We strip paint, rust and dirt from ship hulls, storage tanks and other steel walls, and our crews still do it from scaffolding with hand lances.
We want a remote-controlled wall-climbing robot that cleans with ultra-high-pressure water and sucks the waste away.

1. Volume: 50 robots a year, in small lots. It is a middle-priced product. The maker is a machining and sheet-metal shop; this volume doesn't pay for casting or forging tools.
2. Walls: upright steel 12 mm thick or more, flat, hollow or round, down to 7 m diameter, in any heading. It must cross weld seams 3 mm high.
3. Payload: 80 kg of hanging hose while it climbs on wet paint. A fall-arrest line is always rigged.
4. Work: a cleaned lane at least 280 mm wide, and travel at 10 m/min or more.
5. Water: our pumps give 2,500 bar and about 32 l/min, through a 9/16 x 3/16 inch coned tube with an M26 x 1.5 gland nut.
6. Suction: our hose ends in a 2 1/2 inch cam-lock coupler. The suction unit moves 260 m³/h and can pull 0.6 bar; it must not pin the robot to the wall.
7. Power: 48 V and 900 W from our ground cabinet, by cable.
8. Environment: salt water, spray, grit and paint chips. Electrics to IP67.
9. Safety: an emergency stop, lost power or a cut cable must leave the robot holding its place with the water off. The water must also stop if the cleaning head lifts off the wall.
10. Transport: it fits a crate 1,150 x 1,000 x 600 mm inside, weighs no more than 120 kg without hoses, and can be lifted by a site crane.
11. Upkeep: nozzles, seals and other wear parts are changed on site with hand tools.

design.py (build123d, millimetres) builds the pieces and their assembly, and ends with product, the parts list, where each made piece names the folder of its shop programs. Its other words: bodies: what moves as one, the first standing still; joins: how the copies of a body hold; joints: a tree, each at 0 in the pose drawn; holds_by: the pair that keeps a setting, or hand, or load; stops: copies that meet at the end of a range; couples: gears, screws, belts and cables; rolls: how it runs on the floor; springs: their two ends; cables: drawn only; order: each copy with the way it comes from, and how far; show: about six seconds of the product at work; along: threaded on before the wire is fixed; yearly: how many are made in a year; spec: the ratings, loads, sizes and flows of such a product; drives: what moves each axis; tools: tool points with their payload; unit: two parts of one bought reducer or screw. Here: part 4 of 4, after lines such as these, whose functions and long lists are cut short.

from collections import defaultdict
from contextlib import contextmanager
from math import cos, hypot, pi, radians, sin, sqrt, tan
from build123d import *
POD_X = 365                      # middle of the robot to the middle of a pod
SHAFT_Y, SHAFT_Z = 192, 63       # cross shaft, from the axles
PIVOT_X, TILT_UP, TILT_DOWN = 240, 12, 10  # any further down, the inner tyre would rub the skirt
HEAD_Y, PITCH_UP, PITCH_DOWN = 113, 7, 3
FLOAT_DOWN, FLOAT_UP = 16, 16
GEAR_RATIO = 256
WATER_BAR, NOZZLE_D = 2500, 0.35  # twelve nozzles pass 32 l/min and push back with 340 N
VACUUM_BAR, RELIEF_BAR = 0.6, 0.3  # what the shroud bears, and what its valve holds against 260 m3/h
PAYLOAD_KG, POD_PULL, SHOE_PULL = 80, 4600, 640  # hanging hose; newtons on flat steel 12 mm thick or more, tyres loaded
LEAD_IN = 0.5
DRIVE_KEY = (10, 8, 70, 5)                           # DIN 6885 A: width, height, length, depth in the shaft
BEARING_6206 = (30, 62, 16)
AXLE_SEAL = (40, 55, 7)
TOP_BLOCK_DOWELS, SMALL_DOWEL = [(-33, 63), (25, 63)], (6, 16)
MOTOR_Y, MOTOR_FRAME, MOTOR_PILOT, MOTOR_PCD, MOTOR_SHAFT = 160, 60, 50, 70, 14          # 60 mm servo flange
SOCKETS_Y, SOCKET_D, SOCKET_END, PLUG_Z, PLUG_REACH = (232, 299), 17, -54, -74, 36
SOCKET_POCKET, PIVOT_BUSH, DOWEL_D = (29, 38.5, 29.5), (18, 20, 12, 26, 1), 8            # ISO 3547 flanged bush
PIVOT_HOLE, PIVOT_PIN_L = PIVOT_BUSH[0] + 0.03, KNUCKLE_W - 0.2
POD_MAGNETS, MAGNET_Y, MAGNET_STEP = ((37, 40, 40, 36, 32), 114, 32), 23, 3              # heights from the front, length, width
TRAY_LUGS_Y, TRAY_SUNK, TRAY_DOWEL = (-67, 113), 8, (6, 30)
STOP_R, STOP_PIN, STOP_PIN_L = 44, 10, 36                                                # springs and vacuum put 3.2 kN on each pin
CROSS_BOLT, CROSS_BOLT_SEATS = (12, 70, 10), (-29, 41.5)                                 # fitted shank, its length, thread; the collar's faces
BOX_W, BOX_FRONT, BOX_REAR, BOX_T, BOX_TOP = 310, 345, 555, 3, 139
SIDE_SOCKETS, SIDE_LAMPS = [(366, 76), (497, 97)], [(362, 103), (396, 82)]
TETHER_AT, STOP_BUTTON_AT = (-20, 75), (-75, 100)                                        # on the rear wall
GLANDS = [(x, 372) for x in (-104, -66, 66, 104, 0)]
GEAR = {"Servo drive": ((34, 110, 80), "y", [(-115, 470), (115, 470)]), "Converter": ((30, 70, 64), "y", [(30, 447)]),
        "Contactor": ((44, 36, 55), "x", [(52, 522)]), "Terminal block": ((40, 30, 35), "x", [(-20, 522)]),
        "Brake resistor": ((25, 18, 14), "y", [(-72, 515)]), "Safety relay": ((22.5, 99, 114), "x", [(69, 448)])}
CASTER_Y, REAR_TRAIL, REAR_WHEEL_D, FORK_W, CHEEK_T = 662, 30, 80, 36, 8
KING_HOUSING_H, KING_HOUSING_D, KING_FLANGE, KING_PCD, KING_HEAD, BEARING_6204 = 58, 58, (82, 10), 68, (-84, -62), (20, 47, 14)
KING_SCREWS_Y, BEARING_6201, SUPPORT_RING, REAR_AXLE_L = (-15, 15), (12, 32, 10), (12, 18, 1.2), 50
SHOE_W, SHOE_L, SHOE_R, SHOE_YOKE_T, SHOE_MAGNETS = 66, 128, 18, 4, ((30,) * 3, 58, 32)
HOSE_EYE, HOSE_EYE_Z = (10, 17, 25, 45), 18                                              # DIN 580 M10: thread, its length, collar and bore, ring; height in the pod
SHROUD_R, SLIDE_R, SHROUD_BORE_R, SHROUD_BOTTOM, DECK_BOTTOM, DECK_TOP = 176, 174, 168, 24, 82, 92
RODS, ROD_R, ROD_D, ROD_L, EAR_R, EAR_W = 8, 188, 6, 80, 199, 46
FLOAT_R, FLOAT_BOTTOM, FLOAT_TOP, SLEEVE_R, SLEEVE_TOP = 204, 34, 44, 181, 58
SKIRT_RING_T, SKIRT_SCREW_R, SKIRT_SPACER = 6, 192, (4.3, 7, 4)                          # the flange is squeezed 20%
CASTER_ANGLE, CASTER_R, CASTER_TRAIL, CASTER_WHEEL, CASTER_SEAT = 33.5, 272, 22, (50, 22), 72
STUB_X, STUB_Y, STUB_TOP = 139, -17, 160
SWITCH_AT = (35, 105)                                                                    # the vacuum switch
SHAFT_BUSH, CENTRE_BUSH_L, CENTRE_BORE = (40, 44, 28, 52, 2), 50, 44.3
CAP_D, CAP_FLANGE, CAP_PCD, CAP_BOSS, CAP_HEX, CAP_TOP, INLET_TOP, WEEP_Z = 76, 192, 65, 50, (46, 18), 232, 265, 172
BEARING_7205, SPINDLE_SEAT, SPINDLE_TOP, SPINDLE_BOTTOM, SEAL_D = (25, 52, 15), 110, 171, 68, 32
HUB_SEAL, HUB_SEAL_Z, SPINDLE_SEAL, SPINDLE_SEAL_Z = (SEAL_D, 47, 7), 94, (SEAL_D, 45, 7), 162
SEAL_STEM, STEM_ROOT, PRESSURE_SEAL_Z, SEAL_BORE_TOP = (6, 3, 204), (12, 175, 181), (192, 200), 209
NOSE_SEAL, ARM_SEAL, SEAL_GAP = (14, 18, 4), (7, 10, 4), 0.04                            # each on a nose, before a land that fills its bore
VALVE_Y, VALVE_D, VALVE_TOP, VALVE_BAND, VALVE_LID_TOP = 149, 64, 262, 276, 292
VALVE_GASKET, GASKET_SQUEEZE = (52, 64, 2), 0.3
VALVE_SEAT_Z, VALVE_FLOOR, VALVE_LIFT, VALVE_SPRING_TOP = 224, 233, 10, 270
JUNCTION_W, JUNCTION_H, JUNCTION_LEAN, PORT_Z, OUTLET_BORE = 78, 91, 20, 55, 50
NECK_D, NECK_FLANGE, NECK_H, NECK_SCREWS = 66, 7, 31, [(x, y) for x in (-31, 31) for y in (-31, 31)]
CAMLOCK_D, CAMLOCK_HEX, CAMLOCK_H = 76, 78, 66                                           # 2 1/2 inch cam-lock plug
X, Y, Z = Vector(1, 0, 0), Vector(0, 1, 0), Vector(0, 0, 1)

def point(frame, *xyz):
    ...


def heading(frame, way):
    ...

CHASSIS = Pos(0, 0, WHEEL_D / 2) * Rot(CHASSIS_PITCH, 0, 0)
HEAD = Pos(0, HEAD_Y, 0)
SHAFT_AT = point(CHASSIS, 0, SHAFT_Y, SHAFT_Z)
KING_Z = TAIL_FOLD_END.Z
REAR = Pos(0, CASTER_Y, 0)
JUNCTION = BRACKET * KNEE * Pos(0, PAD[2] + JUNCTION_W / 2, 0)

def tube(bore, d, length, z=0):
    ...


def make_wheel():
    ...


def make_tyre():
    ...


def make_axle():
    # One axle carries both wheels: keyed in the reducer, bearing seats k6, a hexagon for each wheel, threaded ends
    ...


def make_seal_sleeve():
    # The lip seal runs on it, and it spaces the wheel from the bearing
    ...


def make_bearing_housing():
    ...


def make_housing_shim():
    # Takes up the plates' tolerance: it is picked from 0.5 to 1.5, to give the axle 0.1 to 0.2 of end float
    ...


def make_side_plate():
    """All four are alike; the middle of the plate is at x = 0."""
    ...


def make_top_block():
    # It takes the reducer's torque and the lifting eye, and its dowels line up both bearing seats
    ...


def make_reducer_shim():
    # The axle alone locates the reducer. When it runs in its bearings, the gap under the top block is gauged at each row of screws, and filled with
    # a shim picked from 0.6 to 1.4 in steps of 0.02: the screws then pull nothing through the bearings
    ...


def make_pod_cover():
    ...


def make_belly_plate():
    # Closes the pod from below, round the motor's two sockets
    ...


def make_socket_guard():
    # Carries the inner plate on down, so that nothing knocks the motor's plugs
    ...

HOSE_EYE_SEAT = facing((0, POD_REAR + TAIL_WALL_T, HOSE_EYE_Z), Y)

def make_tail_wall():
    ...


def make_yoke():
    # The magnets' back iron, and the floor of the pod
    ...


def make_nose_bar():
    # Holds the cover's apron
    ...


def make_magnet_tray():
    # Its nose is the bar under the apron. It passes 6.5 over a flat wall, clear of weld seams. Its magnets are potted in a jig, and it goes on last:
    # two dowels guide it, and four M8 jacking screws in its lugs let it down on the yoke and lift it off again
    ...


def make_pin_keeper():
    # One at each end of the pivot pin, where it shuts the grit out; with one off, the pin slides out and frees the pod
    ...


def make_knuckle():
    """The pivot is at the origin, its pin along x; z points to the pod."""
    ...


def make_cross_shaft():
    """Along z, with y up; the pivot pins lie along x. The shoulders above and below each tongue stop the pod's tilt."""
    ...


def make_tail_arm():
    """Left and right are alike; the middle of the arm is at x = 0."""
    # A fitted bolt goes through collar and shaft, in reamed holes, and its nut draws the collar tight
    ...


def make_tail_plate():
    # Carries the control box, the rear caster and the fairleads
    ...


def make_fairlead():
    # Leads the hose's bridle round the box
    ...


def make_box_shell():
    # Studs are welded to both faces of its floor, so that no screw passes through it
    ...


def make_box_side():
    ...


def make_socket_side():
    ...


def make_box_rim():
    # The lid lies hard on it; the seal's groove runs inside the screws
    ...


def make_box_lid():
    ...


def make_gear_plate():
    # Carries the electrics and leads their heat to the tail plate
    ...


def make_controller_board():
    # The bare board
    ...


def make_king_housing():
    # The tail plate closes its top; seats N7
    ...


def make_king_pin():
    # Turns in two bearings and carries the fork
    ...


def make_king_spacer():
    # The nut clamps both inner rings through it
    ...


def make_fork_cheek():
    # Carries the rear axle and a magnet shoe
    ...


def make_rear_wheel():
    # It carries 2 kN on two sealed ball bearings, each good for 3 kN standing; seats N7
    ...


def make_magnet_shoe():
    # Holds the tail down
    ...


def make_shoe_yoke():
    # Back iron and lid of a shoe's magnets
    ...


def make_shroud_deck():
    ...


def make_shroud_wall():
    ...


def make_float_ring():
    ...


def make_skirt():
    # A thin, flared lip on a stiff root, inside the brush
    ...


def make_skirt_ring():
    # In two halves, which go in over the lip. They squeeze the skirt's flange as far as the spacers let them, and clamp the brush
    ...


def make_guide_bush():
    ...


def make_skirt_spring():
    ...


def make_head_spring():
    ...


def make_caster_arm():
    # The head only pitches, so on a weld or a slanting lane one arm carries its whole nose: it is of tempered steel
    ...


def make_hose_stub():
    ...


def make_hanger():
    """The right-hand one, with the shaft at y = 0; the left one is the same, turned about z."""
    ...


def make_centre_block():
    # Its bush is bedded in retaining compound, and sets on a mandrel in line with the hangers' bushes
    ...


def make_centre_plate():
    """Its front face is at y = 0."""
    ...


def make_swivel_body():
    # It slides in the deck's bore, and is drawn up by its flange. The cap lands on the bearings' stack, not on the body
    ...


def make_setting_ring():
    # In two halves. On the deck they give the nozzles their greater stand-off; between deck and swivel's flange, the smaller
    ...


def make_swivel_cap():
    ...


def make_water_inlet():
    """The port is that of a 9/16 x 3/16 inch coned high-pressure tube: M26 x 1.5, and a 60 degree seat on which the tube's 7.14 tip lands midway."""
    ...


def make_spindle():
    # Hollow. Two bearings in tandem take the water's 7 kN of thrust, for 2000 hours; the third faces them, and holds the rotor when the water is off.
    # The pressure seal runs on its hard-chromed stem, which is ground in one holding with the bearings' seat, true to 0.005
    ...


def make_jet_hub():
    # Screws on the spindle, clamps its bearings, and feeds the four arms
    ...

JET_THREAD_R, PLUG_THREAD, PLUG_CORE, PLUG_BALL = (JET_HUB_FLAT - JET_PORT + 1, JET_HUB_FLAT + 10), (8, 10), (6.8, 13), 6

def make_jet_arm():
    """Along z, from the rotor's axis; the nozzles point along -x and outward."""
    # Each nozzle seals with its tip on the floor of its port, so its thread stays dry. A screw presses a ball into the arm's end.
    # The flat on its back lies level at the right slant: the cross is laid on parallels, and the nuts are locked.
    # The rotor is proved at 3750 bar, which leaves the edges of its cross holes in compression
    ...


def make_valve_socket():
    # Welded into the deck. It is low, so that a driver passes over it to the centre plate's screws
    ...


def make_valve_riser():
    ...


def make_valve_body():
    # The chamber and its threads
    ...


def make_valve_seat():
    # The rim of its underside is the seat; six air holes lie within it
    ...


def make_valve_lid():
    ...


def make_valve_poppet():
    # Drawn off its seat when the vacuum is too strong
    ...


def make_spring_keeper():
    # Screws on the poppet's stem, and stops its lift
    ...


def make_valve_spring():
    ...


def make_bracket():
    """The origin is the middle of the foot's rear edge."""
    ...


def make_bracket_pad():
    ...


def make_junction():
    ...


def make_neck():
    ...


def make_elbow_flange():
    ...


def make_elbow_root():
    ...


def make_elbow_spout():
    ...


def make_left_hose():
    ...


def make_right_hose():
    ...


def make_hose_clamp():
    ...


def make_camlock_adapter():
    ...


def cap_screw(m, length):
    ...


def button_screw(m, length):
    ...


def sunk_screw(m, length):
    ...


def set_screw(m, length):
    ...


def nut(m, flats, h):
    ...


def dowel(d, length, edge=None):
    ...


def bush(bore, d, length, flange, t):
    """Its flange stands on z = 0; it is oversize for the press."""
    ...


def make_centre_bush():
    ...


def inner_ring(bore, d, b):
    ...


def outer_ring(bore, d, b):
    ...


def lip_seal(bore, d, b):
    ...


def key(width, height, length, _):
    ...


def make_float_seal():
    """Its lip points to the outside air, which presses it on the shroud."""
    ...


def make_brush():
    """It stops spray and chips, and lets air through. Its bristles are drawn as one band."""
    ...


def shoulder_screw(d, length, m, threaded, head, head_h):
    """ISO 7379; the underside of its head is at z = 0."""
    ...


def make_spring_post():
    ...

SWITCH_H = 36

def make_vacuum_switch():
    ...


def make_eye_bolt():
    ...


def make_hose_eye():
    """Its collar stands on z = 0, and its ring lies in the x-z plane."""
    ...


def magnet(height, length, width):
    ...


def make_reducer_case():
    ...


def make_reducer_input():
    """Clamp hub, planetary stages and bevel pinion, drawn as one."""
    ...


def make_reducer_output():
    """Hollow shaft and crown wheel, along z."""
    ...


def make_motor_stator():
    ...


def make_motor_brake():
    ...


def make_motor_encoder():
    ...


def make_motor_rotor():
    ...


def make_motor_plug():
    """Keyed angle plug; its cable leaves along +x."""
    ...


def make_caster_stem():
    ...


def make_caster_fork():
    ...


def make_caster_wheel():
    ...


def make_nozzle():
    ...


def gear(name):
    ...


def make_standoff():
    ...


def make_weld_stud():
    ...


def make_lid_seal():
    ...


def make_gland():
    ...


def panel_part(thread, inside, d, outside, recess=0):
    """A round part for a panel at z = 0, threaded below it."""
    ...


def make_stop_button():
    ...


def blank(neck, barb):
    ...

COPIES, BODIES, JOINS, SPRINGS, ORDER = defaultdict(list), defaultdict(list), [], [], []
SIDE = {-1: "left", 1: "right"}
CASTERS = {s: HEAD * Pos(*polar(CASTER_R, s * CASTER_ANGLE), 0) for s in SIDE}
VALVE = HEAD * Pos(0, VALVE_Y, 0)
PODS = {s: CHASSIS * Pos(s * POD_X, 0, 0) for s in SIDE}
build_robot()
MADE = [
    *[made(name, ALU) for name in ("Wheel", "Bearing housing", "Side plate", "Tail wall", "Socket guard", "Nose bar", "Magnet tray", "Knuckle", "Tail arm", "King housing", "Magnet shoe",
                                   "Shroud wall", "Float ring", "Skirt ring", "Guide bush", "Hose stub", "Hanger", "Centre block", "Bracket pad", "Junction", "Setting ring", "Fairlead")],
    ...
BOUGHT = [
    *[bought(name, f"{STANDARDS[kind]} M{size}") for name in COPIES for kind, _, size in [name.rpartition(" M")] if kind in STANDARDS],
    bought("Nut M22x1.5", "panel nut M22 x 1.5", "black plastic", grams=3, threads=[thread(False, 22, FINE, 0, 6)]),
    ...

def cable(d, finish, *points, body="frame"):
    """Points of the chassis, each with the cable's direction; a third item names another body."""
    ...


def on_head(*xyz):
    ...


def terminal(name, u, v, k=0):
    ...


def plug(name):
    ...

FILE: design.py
def arch(d, finish, a, b, top):
    """Up from one terminal, across at the height `top`, and down to the other."""
    across = Vector(b.X - a.X, b.Y - a.Y)
    r = min(across.length / 2, top - max(a.Z, b.Z))
    way = across.normalized()
    at = lambda p, along, z: Vector(p.X, p.Y, z) + way * along
    points = [(a, Z), (at(a, 0, top - r), Z), (at(a, r, top), way), (at(b, -r, top), way), (at(b, 0, top - r), -Z), (b, -Z)]
    return cable(d, finish, *[p for k, p in enumerate(points) if not k or (p[0] - points[k - 1][0]).length > 2])


def motor_cables(s, k):
    x, y = GEAR["Servo drive"][2][k]
    face, pod = y - GEAR["Servo drive"][0][1] / 2, f"{SIDE[s]} pod"
    (outer, gland_y), inner = GLANDS[3 * k], GLANDS[1 + k][0]
    ends = [((s * (POD_X - PLUG_REACH), socket, PLUG_Z), s * X, pod) for socket in SOCKETS_Y]
    return [cable(8, "black rubber", ((x - s * 8, face, 52), -Y), ((outer, gland_y, 12), -Z), ((outer, gland_y, -30), -Z), ((s * 140, gland_y - 8, -66), (s, -0.3, 0)),
                  ((s * 215, 325, -92), (s * 0.5, -1, -0.3)), ((s * 262, 240, -88), (s, -0.6, 0.25)), ends[0]),
            cable(6, "black rubber", ((x - s * 8, face, 74), -Y), ((inner, gland_y, 16), -Z), ((inner, gland_y, -32), -Z), ((s * 110, gland_y + 12, -80), (s, 0.2, -0.1)),
                  ((s * 228, 378, -92), (s, -0.6, 0)), ((s * 275, 310, -83), (s, -0.8, 0.25)), ends[1])]


def from_side(y, z, depth, end, top):
    """From a part in the left wall, over the left drive, to the board."""
    return cable(2, "grey rubber", ((depth - BOX_W / 2, y, z), X), ((-112, y + (end.Y - y) / 5, top), (1, (end.Y - y) / 90, 0)), ((end.X, end.Y, 55), -Z), (end, -Z))


def into_relay(u, v):
    """From the left, over the safety relay and down to a terminal."""
    end = terminal("Safety relay", u, v)
    return (end + (Z - X) * 15, X), (end, -Z)


TETHER_INSIDE = Vector(TETHER_AT[0], BOX_REAR - 18, TETHER_AT[1])
CABLES = [
    *[cable(4, colour, (TETHER_INSIDE + X * u, -Y), (terminal("Terminal block", u, -7), -Z)) for u, colour in ((6, "red rubber"), (-6, "black rubber"))],
    cable(4, "grey rubber", (TETHER_INSIDE + Z * 7, -Y), ((-30, 500, 82), (-0.3, -1, 0)), (plug("tether") + Z * 35, -Z), (plug("tether"), -Z)),
    arch(4, "red rubber", terminal("Terminal block", 15, 4), terminal("Contactor", -15, 4), 82),
    arch(4, "red rubber", terminal("Contactor", 14, 4), terminal("Servo drive", 0, 45, 1), 110),
    arch(4, "red rubber", terminal("Contactor", 0, -10), terminal("Servo drive", 0, 20), 130),
    arch(4, "black rubber", terminal("Terminal block", -15, -11), terminal("Servo drive", 0, 5), 116),
    arch(4, "black rubber", terminal("Terminal block", 15, -11), terminal("Servo drive", 0, 32, 1), 108),
    arch(3, "grey rubber", terminal("Terminal block", 15, -3), terminal("Converter", 5, 26), 96),
    arch(3, "grey rubber", terminal("Converter", -5, 5), plug("supply"), 84),
    arch(3, "grey rubber", plug("contactor"), terminal("Contactor", -15, -12), 84),
    arch(3, "grey rubber", terminal("Brake resistor", 0, -4), terminal("Servo drive", 0, 36), 104),
    arch(4, "grey rubber", plug("left drive"), terminal("Servo drive", 0, -18), 104),
    arch(4, "grey rubber", plug("right drive"), terminal("Servo drive", 0, -38, 1), 128),
    arch(4, "grey rubber", plug("safety"), terminal("Safety relay", 0, -40), 134),
    arch(3, "yellow rubber", terminal("Contactor", 21, -6), terminal("Safety relay", 6, 44), 132),
    cable(3, "yellow rubber", ((STOP_BUTTON_AT[0], BOX_REAR - 40, STOP_BUTTON_AT[1]), -Y), ((-45, 480, 112), (1, -0.2, 0.4)), *into_relay(0, 30)),
    cable(4, "yellow rubber", (TETHER_INSIDE, -Y), ((-5, 500, 100), (0.6, -0.5, 1)), *into_relay(-5, 42)),
    cable(6, "black rubber", (on_head(*SWITCH_AT, DECK_TOP + SWITCH_H), Z, "head"), (on_head(SWITCH_AT[0] + 3, SWITCH_AT[1] + 28, 156), Y, "head"),
          ((22, 316, -36), (-0.4, 1, -0.55)), ((4, GLANDS[4][1] - 22, -52), (-0.3, 1, 0)), ((*GLANDS[4], -30), Z), ((*GLANDS[4], 30), Z),
          ((32, 366, 94), (1, 0, 0.5)), (terminal("Safety relay", 0, -GEAR["Safety relay"][0][1] / 2) - Z * 16, Y)),
    *[from_side(y, z, 9, plug("sockets"), max(z, 76) + 2) for y, z in SIDE_SOCKETS],
    *[from_side(y, z, 10, plug("lamps"), z + 8) for y, z in SIDE_LAMPS],
    *[c for k, s in enumerate(SIDE) for c in motor_cables(s, k)],
]


TILT_RANGE = {-1: [-TILT_DOWN, TILT_UP], 1: [-TILT_UP, TILT_DOWN]}
PITCH_RANGE = [-PITCH_UP, PITCH_DOWN]
BRIDLE_ENDS = [point(PODS[s] * HOSE_EYE_SEAT, 0, 0, HOSE_EYE[3] - 5) for s in SIDE]


def hinge(name, on, moves, at, axis, **more):
    return {"name": name, "type": "hinge", "on": on, "moves": moves, "at": at, "axis": axis, **more}


def copies(piece, shape):
    return [at * shape for at in COPIES[piece]]


if __name__ == "__main__":
    assembly = Compound(children=[
        *copies("Cross shaft", make_cross_shaft()),  # Cross shaft
        *copies("Pivot bush", bush(*PIVOT_BUSH)),  # Pivot bush
        *copies("Shroud deck", make_shroud_deck()),  # Shroud deck
        *copies("Hose stub", make_hose_stub()),  # Hose stub
        *copies("Hanger", make_hanger()),  # Hanger
        *copies("Hanger bush", bush(*SHAFT_BUSH)),  # Hanger bush
        *copies("Shroud wall", make_shroud_wall()),  # Shroud wall
        *copies("Swivel body", make_swivel_body()),  # Swivel body
        *copies("Spindle bearing inner", inner_ring(*BEARING_7205)),  # Spindle bearing inner
        *copies("Spindle bearing outer", outer_ring(*BEARING_7205)),  # Spindle bearing outer
        *copies("Hub seal", lip_seal(*HUB_SEAL)),  # Hub seal
        *copies("Spindle", make_spindle()),  # Spindle
        *copies("Setting ring", make_setting_ring()),  # Setting ring
        *copies("Swivel cap", make_swivel_cap()),  # Swivel cap
        *copies("Spindle seal", lip_seal(*SPINDLE_SEAL)),  # Spindle seal
        *copies("Pressure seal", tube(SEAL_STEM[0], NOSE_SEAL[1], PRESSURE_SEAL_Z[1] - PRESSURE_SEAL_Z[0], PRESSURE_SEAL_Z[0])),  # Pressure seal
        *copies("Water inlet", make_water_inlet()),  # Water inlet
        *copies("Jet hub", make_jet_hub()),  # Jet hub
        *copies("Nose seal", tube(*NOSE_SEAL)),  # Nose seal
        *copies("Arm seal", tube(*ARM_SEAL)),  # Arm seal
        *copies("Plug ball", Sphere(PLUG_BALL / 2)),  # Plug ball
        *copies("Jet arm", make_jet_arm()),  # Jet arm
        *copies("Nozzle", make_nozzle()),  # Nozzle
        *copies("Centre block", make_centre_block()),  # Centre block
        *copies("Centre bush", make_centre_bush()),  # Centre bush
        *copies("Centre plate", make_centre_plate()),  # Centre plate
        *copies("Float ring", make_float_ring()),  # Float ring
        *copies("Float seal", make_float_seal()),  # Float seal
        *copies("Skirt", make_skirt()),  # Skirt
        *copies("Skirt spacer", tube(*SKIRT_SPACER)),  # Skirt spacer
        *copies("Skirt ring", make_skirt_ring()),  # Skirt ring
        *copies("Brush", make_brush()),  # Brush
        *copies("Guide bush", make_guide_bush()),  # Guide bush
        *copies("Skirt spring", make_skirt_spring()),  # Skirt spring
        *copies("Guide rod", shoulder_screw(ROD_D, ROD_L, 5, 9.5, 10, 4.5)),  # Guide rod
        *copies("Caster arm", make_caster_arm()),  # Caster arm
        *copies("Caster stem", make_caster_stem()),  # Caster stem
        *copies("Caster fork", make_caster_fork()),  # Caster fork
        *copies("Caster wheel", make_caster_wheel()),  # Caster wheel
        *copies("Valve socket", make_valve_socket()),  # Valve socket
        *copies("Valve riser", make_valve_riser()),  # Valve riser
        *copies("Valve body", make_valve_body()),  # Valve body
        *copies("Valve seat", make_valve_seat()),  # Valve seat
        *copies("Valve poppet", make_valve_poppet()),  # Valve poppet
        *copies("Valve spring", make_valve_spring()),  # Valve spring
        *copies("Spring keeper", make_spring_keeper()),  # Spring keeper
        *copies("Valve gasket", tube(*VALVE_GASKET)),  # Valve gasket
        *copies("Valve lid", make_valve_lid()),  # Valve lid
        *copies("Junction", make_junction()),  # Junction
        *copies("Bracket", make_bracket()),  # Bracket
        *copies("Bracket pad", make_bracket_pad()),  # Bracket pad
        *copies("Neck", make_neck()),  # Neck
        *copies("Camlock adapter", make_camlock_adapter()),  # Camlock adapter
        *copies("Elbow root", make_elbow_root()),  # Elbow root
        *copies("Elbow spout", make_elbow_spout()),  # Elbow spout
        *copies("Elbow flange", make_elbow_flange()),  # Elbow flange
        *copies("Left hose", make_left_hose()),  # Left hose
        *copies("Hose clamp", make_hose_clamp()),  # Hose clamp
        *copies("Right hose", make_right_hose()),  # Right hose
        *copies("Tail arm", make_tail_arm()),  # Tail arm
        *copies("Stop pin", dowel(STOP_PIN + 0.01, STOP_PIN_L)),  # Stop pin
        *copies("Cross bolt", shoulder_screw(*CROSS_BOLT, 16, 18, 9)),  # Cross bolt
        *copies("Spring post", make_spring_post()),  # Spring post
        *copies("Head spring", make_head_spring()),  # Head spring
        *copies("Vacuum switch", make_vacuum_switch()),  # Vacuum switch
        *copies("Tail plate", make_tail_plate()),  # Tail plate
        *copies("Fairlead", make_fairlead()),  # Fairlead
        *copies("King housing", make_king_housing()),  # King housing
        *copies("King bearing inner", inner_ring(*BEARING_6204)),  # King bearing inner
        *copies("King bearing outer", outer_ring(*BEARING_6204)),  # King bearing outer
        *copies("King spacer", make_king_spacer()),  # King spacer
        *copies("King pin", make_king_pin()),  # King pin
        *copies("Fork cheek", make_fork_cheek()),  # Fork cheek
        *copies("Magnet shoe", make_magnet_shoe()),  # Magnet shoe
        *copies("Shoe pole magnet 30", magnet(30, *SHOE_MAGNETS[1:])),  # Shoe pole magnet 30
        *copies("Shoe side magnet 30", magnet(30, *SHOE_MAGNETS[1:])),  # Shoe side magnet 30
        *copies("Shoe yoke", make_shoe_yoke()),  # Shoe yoke
        *copies("Rear axle", dowel(BEARING_6201[0] - 0.01, REAR_AXLE_L, LEAD_IN)),  # Rear axle
        *copies("Rear wheel", make_rear_wheel()),  # Rear wheel
        *copies("Rear bearing inner", inner_ring(*BEARING_6201)),  # Rear bearing inner
        *copies("Rear bearing outer", outer_ring(*BEARING_6201)),  # Rear bearing outer
        *copies("Support ring", tube(*SUPPORT_RING)),  # Support ring
        *copies("Box shell", make_box_shell()),  # Box shell
        *copies("Socket side", make_socket_side()),  # Socket side
        *copies("Box side", make_box_side()),  # Box side
        *copies("Box rim", make_box_rim()),  # Box rim
        *copies("Weld stud", make_weld_stud()),  # Weld stud
        *copies("Side socket", panel_part(12, 9, 17, 14, 11)),  # Side socket
        *copies("Lamp", panel_part(8, 10, 10, 11)),  # Lamp

        *copies("Blank 18", blank(19.4, 19.9)),  # Blank 18
        *copies("Blank 11", blank(12.1, 12.5)),  # Blank 11
        *copies("Gland", make_gland()),  # Gland
        *copies("Tether socket", panel_part(24, 18, 34, 22, 26)),  # Tether socket
        *copies("Stop button", make_stop_button()),  # Stop button
        *copies("Gear plate", make_gear_plate()),  # Gear plate
        *copies("Servo drive", gear("Servo drive")),  # Servo drive
        *copies("Converter", gear("Converter")),  # Converter
        *copies("Contactor", gear("Contactor")),  # Contactor
        *copies("Safety relay", gear("Safety relay")),  # Safety relay
        *copies("Terminal block", gear("Terminal block")),  # Terminal block
        *copies("Brake resistor", gear("Brake resistor")),  # Brake resistor
        *copies("Standoff", make_standoff()),  # Standoff
        *copies("Controller board", make_controller_board()),  # Controller board
        *copies("Lid seal", make_lid_seal()),  # Lid seal
        *copies("Box lid", make_box_lid()),  # Box lid
        *copies("Reducer case", make_reducer_case()),  # Reducer case
        *copies("Reducer input", make_reducer_input()),  # Reducer input
        *copies("Reducer output", make_reducer_output()),  # Reducer output
        *copies("Motor stator", make_motor_stator()),  # Motor stator
        *copies("Motor brake", make_motor_brake()),  # Motor brake
        *copies("Motor encoder", make_motor_encoder()),  # Motor encoder
        *copies("Motor rotor", make_motor_rotor()),  # Motor rotor
        *copies("Axle", make_axle()),  # Axle
        *copies("Drive key", key(*DRIVE_KEY)),  # Drive key
        *copies("Top block", make_top_block()),  # Top block
        *copies("Reducer shim", make_reducer_shim()),  # Reducer shim
        *copies("Side plate", make_side_plate()),  # Side plate
        *copies("Knuckle", make_knuckle()),  # Knuckle
        *copies("Dowel", dowel(DOWEL_D + 0.01, 20)),  # Dowel
        *copies("Small dowel", dowel(SMALL_DOWEL[0] + 0.01, SMALL_DOWEL[1])),  # Small dowel
        *copies("Tray dowel", dowel(TRAY_DOWEL[0] + 0.01, TRAY_DOWEL[1])),  # Tray dowel
        *copies("Bearing housing", make_bearing_housing()),  # Bearing housing
        *copies("Housing shim", make_housing_shim()),  # Housing shim
        *copies("Axle bearing inner", inner_ring(*BEARING_6206)),  # Axle bearing inner
        *copies("Axle bearing outer", outer_ring(*BEARING_6206)),  # Axle bearing outer
        *copies("Axle seal", lip_seal(*AXLE_SEAL)),  # Axle seal
        *copies("Seal sleeve", make_seal_sleeve()),  # Seal sleeve
        *copies("Tail wall", make_tail_wall()),  # Tail wall
        *copies("Hose eye", make_hose_eye()),  # Hose eye
        *copies("Pod cover", make_pod_cover()),  # Pod cover
        *copies("Yoke", make_yoke()),  # Yoke
        *copies("Nose bar", make_nose_bar()),  # Nose bar
        *copies("Belly plate", make_belly_plate()),  # Belly plate
        *copies("Socket guard", make_socket_guard()),  # Socket guard
        *copies("Eye bolt", make_eye_bolt()),  # Eye bolt
        *copies("Wheel", make_wheel()),  # Wheel
        *copies("Tyre", make_tyre()),  # Tyre
        *copies("Magnet tray", make_magnet_tray()),  # Magnet tray
        *copies("Pod pole magnet 32", magnet(32, *POD_MAGNETS[1:])),  # Pod pole magnet 32
        *copies("Pod pole magnet 37", magnet(37, *POD_MAGNETS[1:])),  # Pod pole magnet 37
        *copies("Pod pole magnet 40", magnet(40, *POD_MAGNETS[1:])),  # Pod pole magnet 40
        *copies("Pod side magnet 36", magnet(36, *POD_MAGNETS[1:])),  # Pod side magnet 36
        *copies("Pod side magnet 40", magnet(40, *POD_MAGNETS[1:])),  # Pod side magnet 40
        *copies("Pivot pin", dowel(PIVOT_BUSH[0] - 0.01, PIVOT_PIN_L, 0.3)),  # Pivot pin
        *copies("Pin keeper", make_pin_keeper()),  # Pin keeper
        *copies("Motor plug", make_motor_plug()),  # Motor plug
        *copies("Button screw M3x6", button_screw(3, 6)),  # Button screw M3x6
        *copies("Button screw M4x8", button_screw(4, 8)),  # Button screw M4x8
        *copies("Button screw M4x30", button_screw(4, 30)),  # Button screw M4x30
        *copies("Button screw M5x16", button_screw(5, 16)),  # Button screw M5x16
        *copies("Button screw M8x25", button_screw(8, 25)),  # Button screw M8x25
        *copies("Lock nut M5", nut(5, 8, 4.7) + tube(5, 7.5, 1.5, 4.7)),  # Lock nut M5
        *copies("Lock nut M6", nut(6, 10, 5.2) + tube(6, 9, 1.8, 5.2)),  # Lock nut M6
        *copies("Lock nut M10", nut(10, 16, 8.4) + tube(10, 15, 3, 8.4)),  # Lock nut M10
        *copies("Full nut M10", nut(10, 16, 8.4)),  # Full nut M10
        *copies("Nut M14x1.5", nut(14, 21, 7)),  # Nut M14x1.5
        *copies("Nut M16", nut(16, 24, 8)),  # Nut M16
        *copies("Nut M16x1.5", nut(16, 24, 8)),  # Nut M16x1.5
        *copies("Nut M22x1.5", nut(22, 27, 6)),  # Nut M22x1.5
        *copies("Nut M24x1.5", nut(24, 36, 12)),  # Nut M24x1.5
        *copies("Plug M4x6", set_screw(4, 6)),  # Plug M4x6
        *copies("Plug M8x8", set_screw(8, 8)),  # Plug M8x8
        *copies("Screw M3x12", cap_screw(3, 12)),  # Screw M3x12
        *copies("Screw M4x12", cap_screw(4, 12)),  # Screw M4x12
        *copies("Screw M4x16", cap_screw(4, 16)),  # Screw M4x16
        *copies("Screw M4x20", cap_screw(4, 20)),  # Screw M4x20
        *copies("Screw M4x8", cap_screw(4, 8)),  # Screw M4x8
        *copies("Screw M5x16", cap_screw(5, 16)),  # Screw M5x16
        *copies("Screw M5x20", cap_screw(5, 20)),  # Screw M5x20
        *copies("Screw M5x25", cap_screw(5, 25)),  # Screw M5x25
        *copies("Screw M6x16", cap_screw(6, 16)),  # Screw M6x16
        *copies("Screw M6x20", cap_screw(6, 20)),  # Screw M6x20
        *copies("Screw M6x25", cap_screw(6, 25)),  # Screw M6x25
        *copies("Screw M6x30", cap_screw(6, 30)),  # Screw M6x30
        *copies("Screw M8x25", cap_screw(8, 25)),  # Screw M8x25
        *copies("Screw M8x40", cap_screw(8, 40)),  # Screw M8x40
        *copies("Sunk screw M3x16", sunk_screw(3, 16)),  # Sunk screw M3x16
        *copies("Sunk screw M3x8", sunk_screw(3, 8)),  # Sunk screw M3x8
        *copies("Sunk screw M4x10", sunk_screw(4, 10)),  # Sunk screw M4x10
        *copies("Sunk screw M6x20", sunk_screw(6, 20)),  # Sunk screw M6x20
        *copies("Washer M10", tube(10.5, 20, 2)),  # Washer M10
        *copies("Washer M16", tube(17, 30, 3)),  # Washer M16
        *copies("Washer M24", tube(25, 44, 4)),  # Washer M24
    ])

product = {
    "name": "Magnetic wall-climbing water-jet robot",
    "yearly": 50,
    "pieces": {name: piece for entry in MADE + BOUGHT for name, piece in entry.items()},
    "bodies": dict(BODIES),
    "joins": JOINS,
    "joints": [
        *[joint for s, side in SIDE.items() for joint in (
            hinge(f"{side} tilt", "frame", f"{side} pod", point(CHASSIS, s * PIVOT_X, SHAFT_Y, SHAFT_Z), heading(CHASSIS, Y), range=TILT_RANGE[s], holds_by="load"),
            hinge(f"{side} drive", f"{side} pod", f"{side} wheels", PODS[s].position, X),
            hinge(f"{side} motor", f"{side} pod", f"{side} motor", point(PODS[s], 0, MOTOR_Y, 0), heading(CHASSIS, Y)))],
        hinge("head pitch", "frame", "head", SHAFT_AT, X, range=PITCH_RANGE, holds_by="load"),
        {"name": "skirt float", "type": "slide", "on": "head", "moves": "skirt", "at": point(HEAD, 0, 0, FLOAT_TOP), "axis": Z, "range": [-FLOAT_DOWN, FLOAT_UP], "holds_by": "load"},
        hinge("nozzle rotor", "head", "rotor", point(HEAD, 0, 0, SPINDLE_SEAT), Z),
        {"name": "relief valve", "type": "slide", "on": "head", "moves": "poppet", "at": point(VALVE, 0, 0, VALVE_SEAT_Z), "axis": Z, "range": [-VALVE_LIFT, 0]},
        *[joint for s, side in SIDE.items() for joint in (
            hinge(f"{side} caster swivel", "head", f"{side} caster", point(CASTERS[s], 0, 0, CASTER_SEAT - 8), Z),
            hinge(f"{side} caster roll", f"{side} caster", f"{side} caster wheel", point(CASTERS[s], 0, -CASTER_TRAIL, CASTER_WHEEL[0] / 2), X))],
        hinge("rear swivel", "frame", "rear caster", point(REAR, 0, 0, KING_Z - KING_HOUSING_H / 2), Z),
        hinge("rear roll", "rear caster", "rear wheel", point(REAR, 0, -REAR_TRAIL, REAR_WHEEL_D / 2), X),
    ],
    "stops": [
        *[{"joint": f"{SIDE[s]} tilt", "at": end, "between": [f"Knuckle-{k}", "Cross shaft-1"]} for k, s in enumerate(SIDE, 1) for end in TILT_RANGE[s]],
        *[{"joint": "head pitch", "at": end, "between": ["Hanger-1", "Stop pin-1"]} for end in PITCH_RANGE],
        {"joint": "skirt float", "at": -FLOAT_DOWN, "between": ["Lock nut M5-1", "Guide bush-1"]},
        {"joint": "skirt float", "at": FLOAT_UP, "between": ["Float ring-1", "Shroud wall-1"]},
        {"joint": "relief valve", "at": 0, "between": ["Valve poppet-1", "Valve seat-1"]},
        {"joint": "relief valve", "at": -VALVE_LIFT, "between": ["Spring keeper-1", "Valve seat-1"]},
    ],
    "couples": [{"follows": f"{side} motor", "drive": f"{side} drive", "ratio": GEAR_RATIO, "between": [f"Reducer input-{k}", f"Reducer output-{k}"], "unit": True}
                for k, side in enumerate(SIDE.values(), 1)],
    # 1.27 N m x 256 x 0.7; peak at twice the rated current; 3000 rpm / 256 is 70 degrees a second, 11 m/min
    "drives": [{"joint": f"{side} drive", "by": [f"Motor stator-{k}", f"Motor rotor-{k}"], "rated": 228, "peak": 450, "speed": 70, "brake": True} for k, side in enumerate(SIDE.values(), 1)],
    # The payload is hose, which hangs along the wall from both ends of its bridle
    "tools": [{"on": f"Hose eye-{k}", "at": end, "payload_kg": PAYLOAD_KG / len(BRIDLE_ENDS)} for k, end in enumerate(BRIDLE_ENDS, 1)],
    "rolls": {"along": [0, 1, 0], "wheels": [["left drive", "Tyre-1", "Tyre-2"], ["right drive", "Tyre-3", "Tyre-4"], ["left caster roll", "Caster wheel-1"],
                                             ["right caster roll", "Caster wheel-2"], ["rear roll", "Rear wheel-1"]]},
    "springs": SPRINGS,
    "cables": CABLES,
    "order": ORDER,
    "show": [{"move": {"roll": 350, "nozzle rotor": 1440, "relief valve": -VALVE_LIFT}, "seconds": 2, "steady": True},
             {"move": {"left tilt": 8, "right tilt": -8, "head pitch": -5, "skirt float": FLOAT_UP, "nozzle rotor": 2160}, "seconds": 1},
             {"move": {"left tilt": 0, "right tilt": 0, "head pitch": 0, "skirt float": 0, "left caster swivel": 180, "right caster swivel": 180, "rear swivel": 180, "nozzle rotor": 2880}, "seconds": 1},
             {"move": {"roll": 0, "nozzle rotor": 4320, "relief valve": 0}, "seconds": 2, "steady": True}],
    "spec": {
        "grams": 90000,
        "size": [1002, 903, 501], "volts": 48, "watts": 900, "ip": 67,
        "mates": [["Neck-1", "G2"]],
        "loads": [{"on": "Hose eye-1", "newtons": 10 * PAYLOAD_KG, "way": [1, 1, 0], "at": BRIDLE_ENDS[0]}, {"on": "Fairlead-1", "newtons": 10 * PAYLOAD_KG, "way": [1, -1, 0]},
                  {"on": "Magnet tray-1", "newtons": POD_PULL, "way": [0, 0, -1]}, {"on": "Magnet shoe-1", "newtons": SHOE_PULL, "way": [0, 0, -1]},
                  {"on": "Shroud deck-1", "newtons": round(RELIEF_BAR / 10 * pi * SLIDE_R ** 2), "way": [0, 0, -1], "at": point(HEAD, 0, 0, DECK_TOP)},
                  {"on": "Caster arm-1", "newtons": 1450, "way": [0, 0, 1], "at": point(CASTERS[-1], 0, 0, CASTER_SEAT)},
                  {"on": "Eye bolt-1", "newtons": 1800, "way": [0, 0, 1]}, {"joint": "left drive", "newton_metres": 228},  # the right pod is alike
                  {"in": "Jet arm-1", "bar": WATER_BAR}],
        "flows": [{"of": "water", "bar": WATER_BAR, "in": point(HEAD, 0, 0, CAP_TOP), "out": point(COPIES["Nozzle"][0], 0, 0, 7), "bore": NOZZLE_D},
                  {"of": "air", "bar": VACUUM_BAR, "in": point(HEAD, STUB_X, STUB_Y, DECK_TOP), "out": point(JUNCTION, 0, 0, JUNCTION_H + NECK_H + CAMLOCK_H - 5), "bore": 45},
                  {"of": "air", "bar": VACUUM_BAR, "in": point(VALVE, 0, 0, VALVE_LID_TOP - 8), "out": point(VALVE, 0, 0, DECK_TOP), "open": {"relief valve": -VALVE_LIFT}, "shut": {"relief valve": 0}}],
    },
}
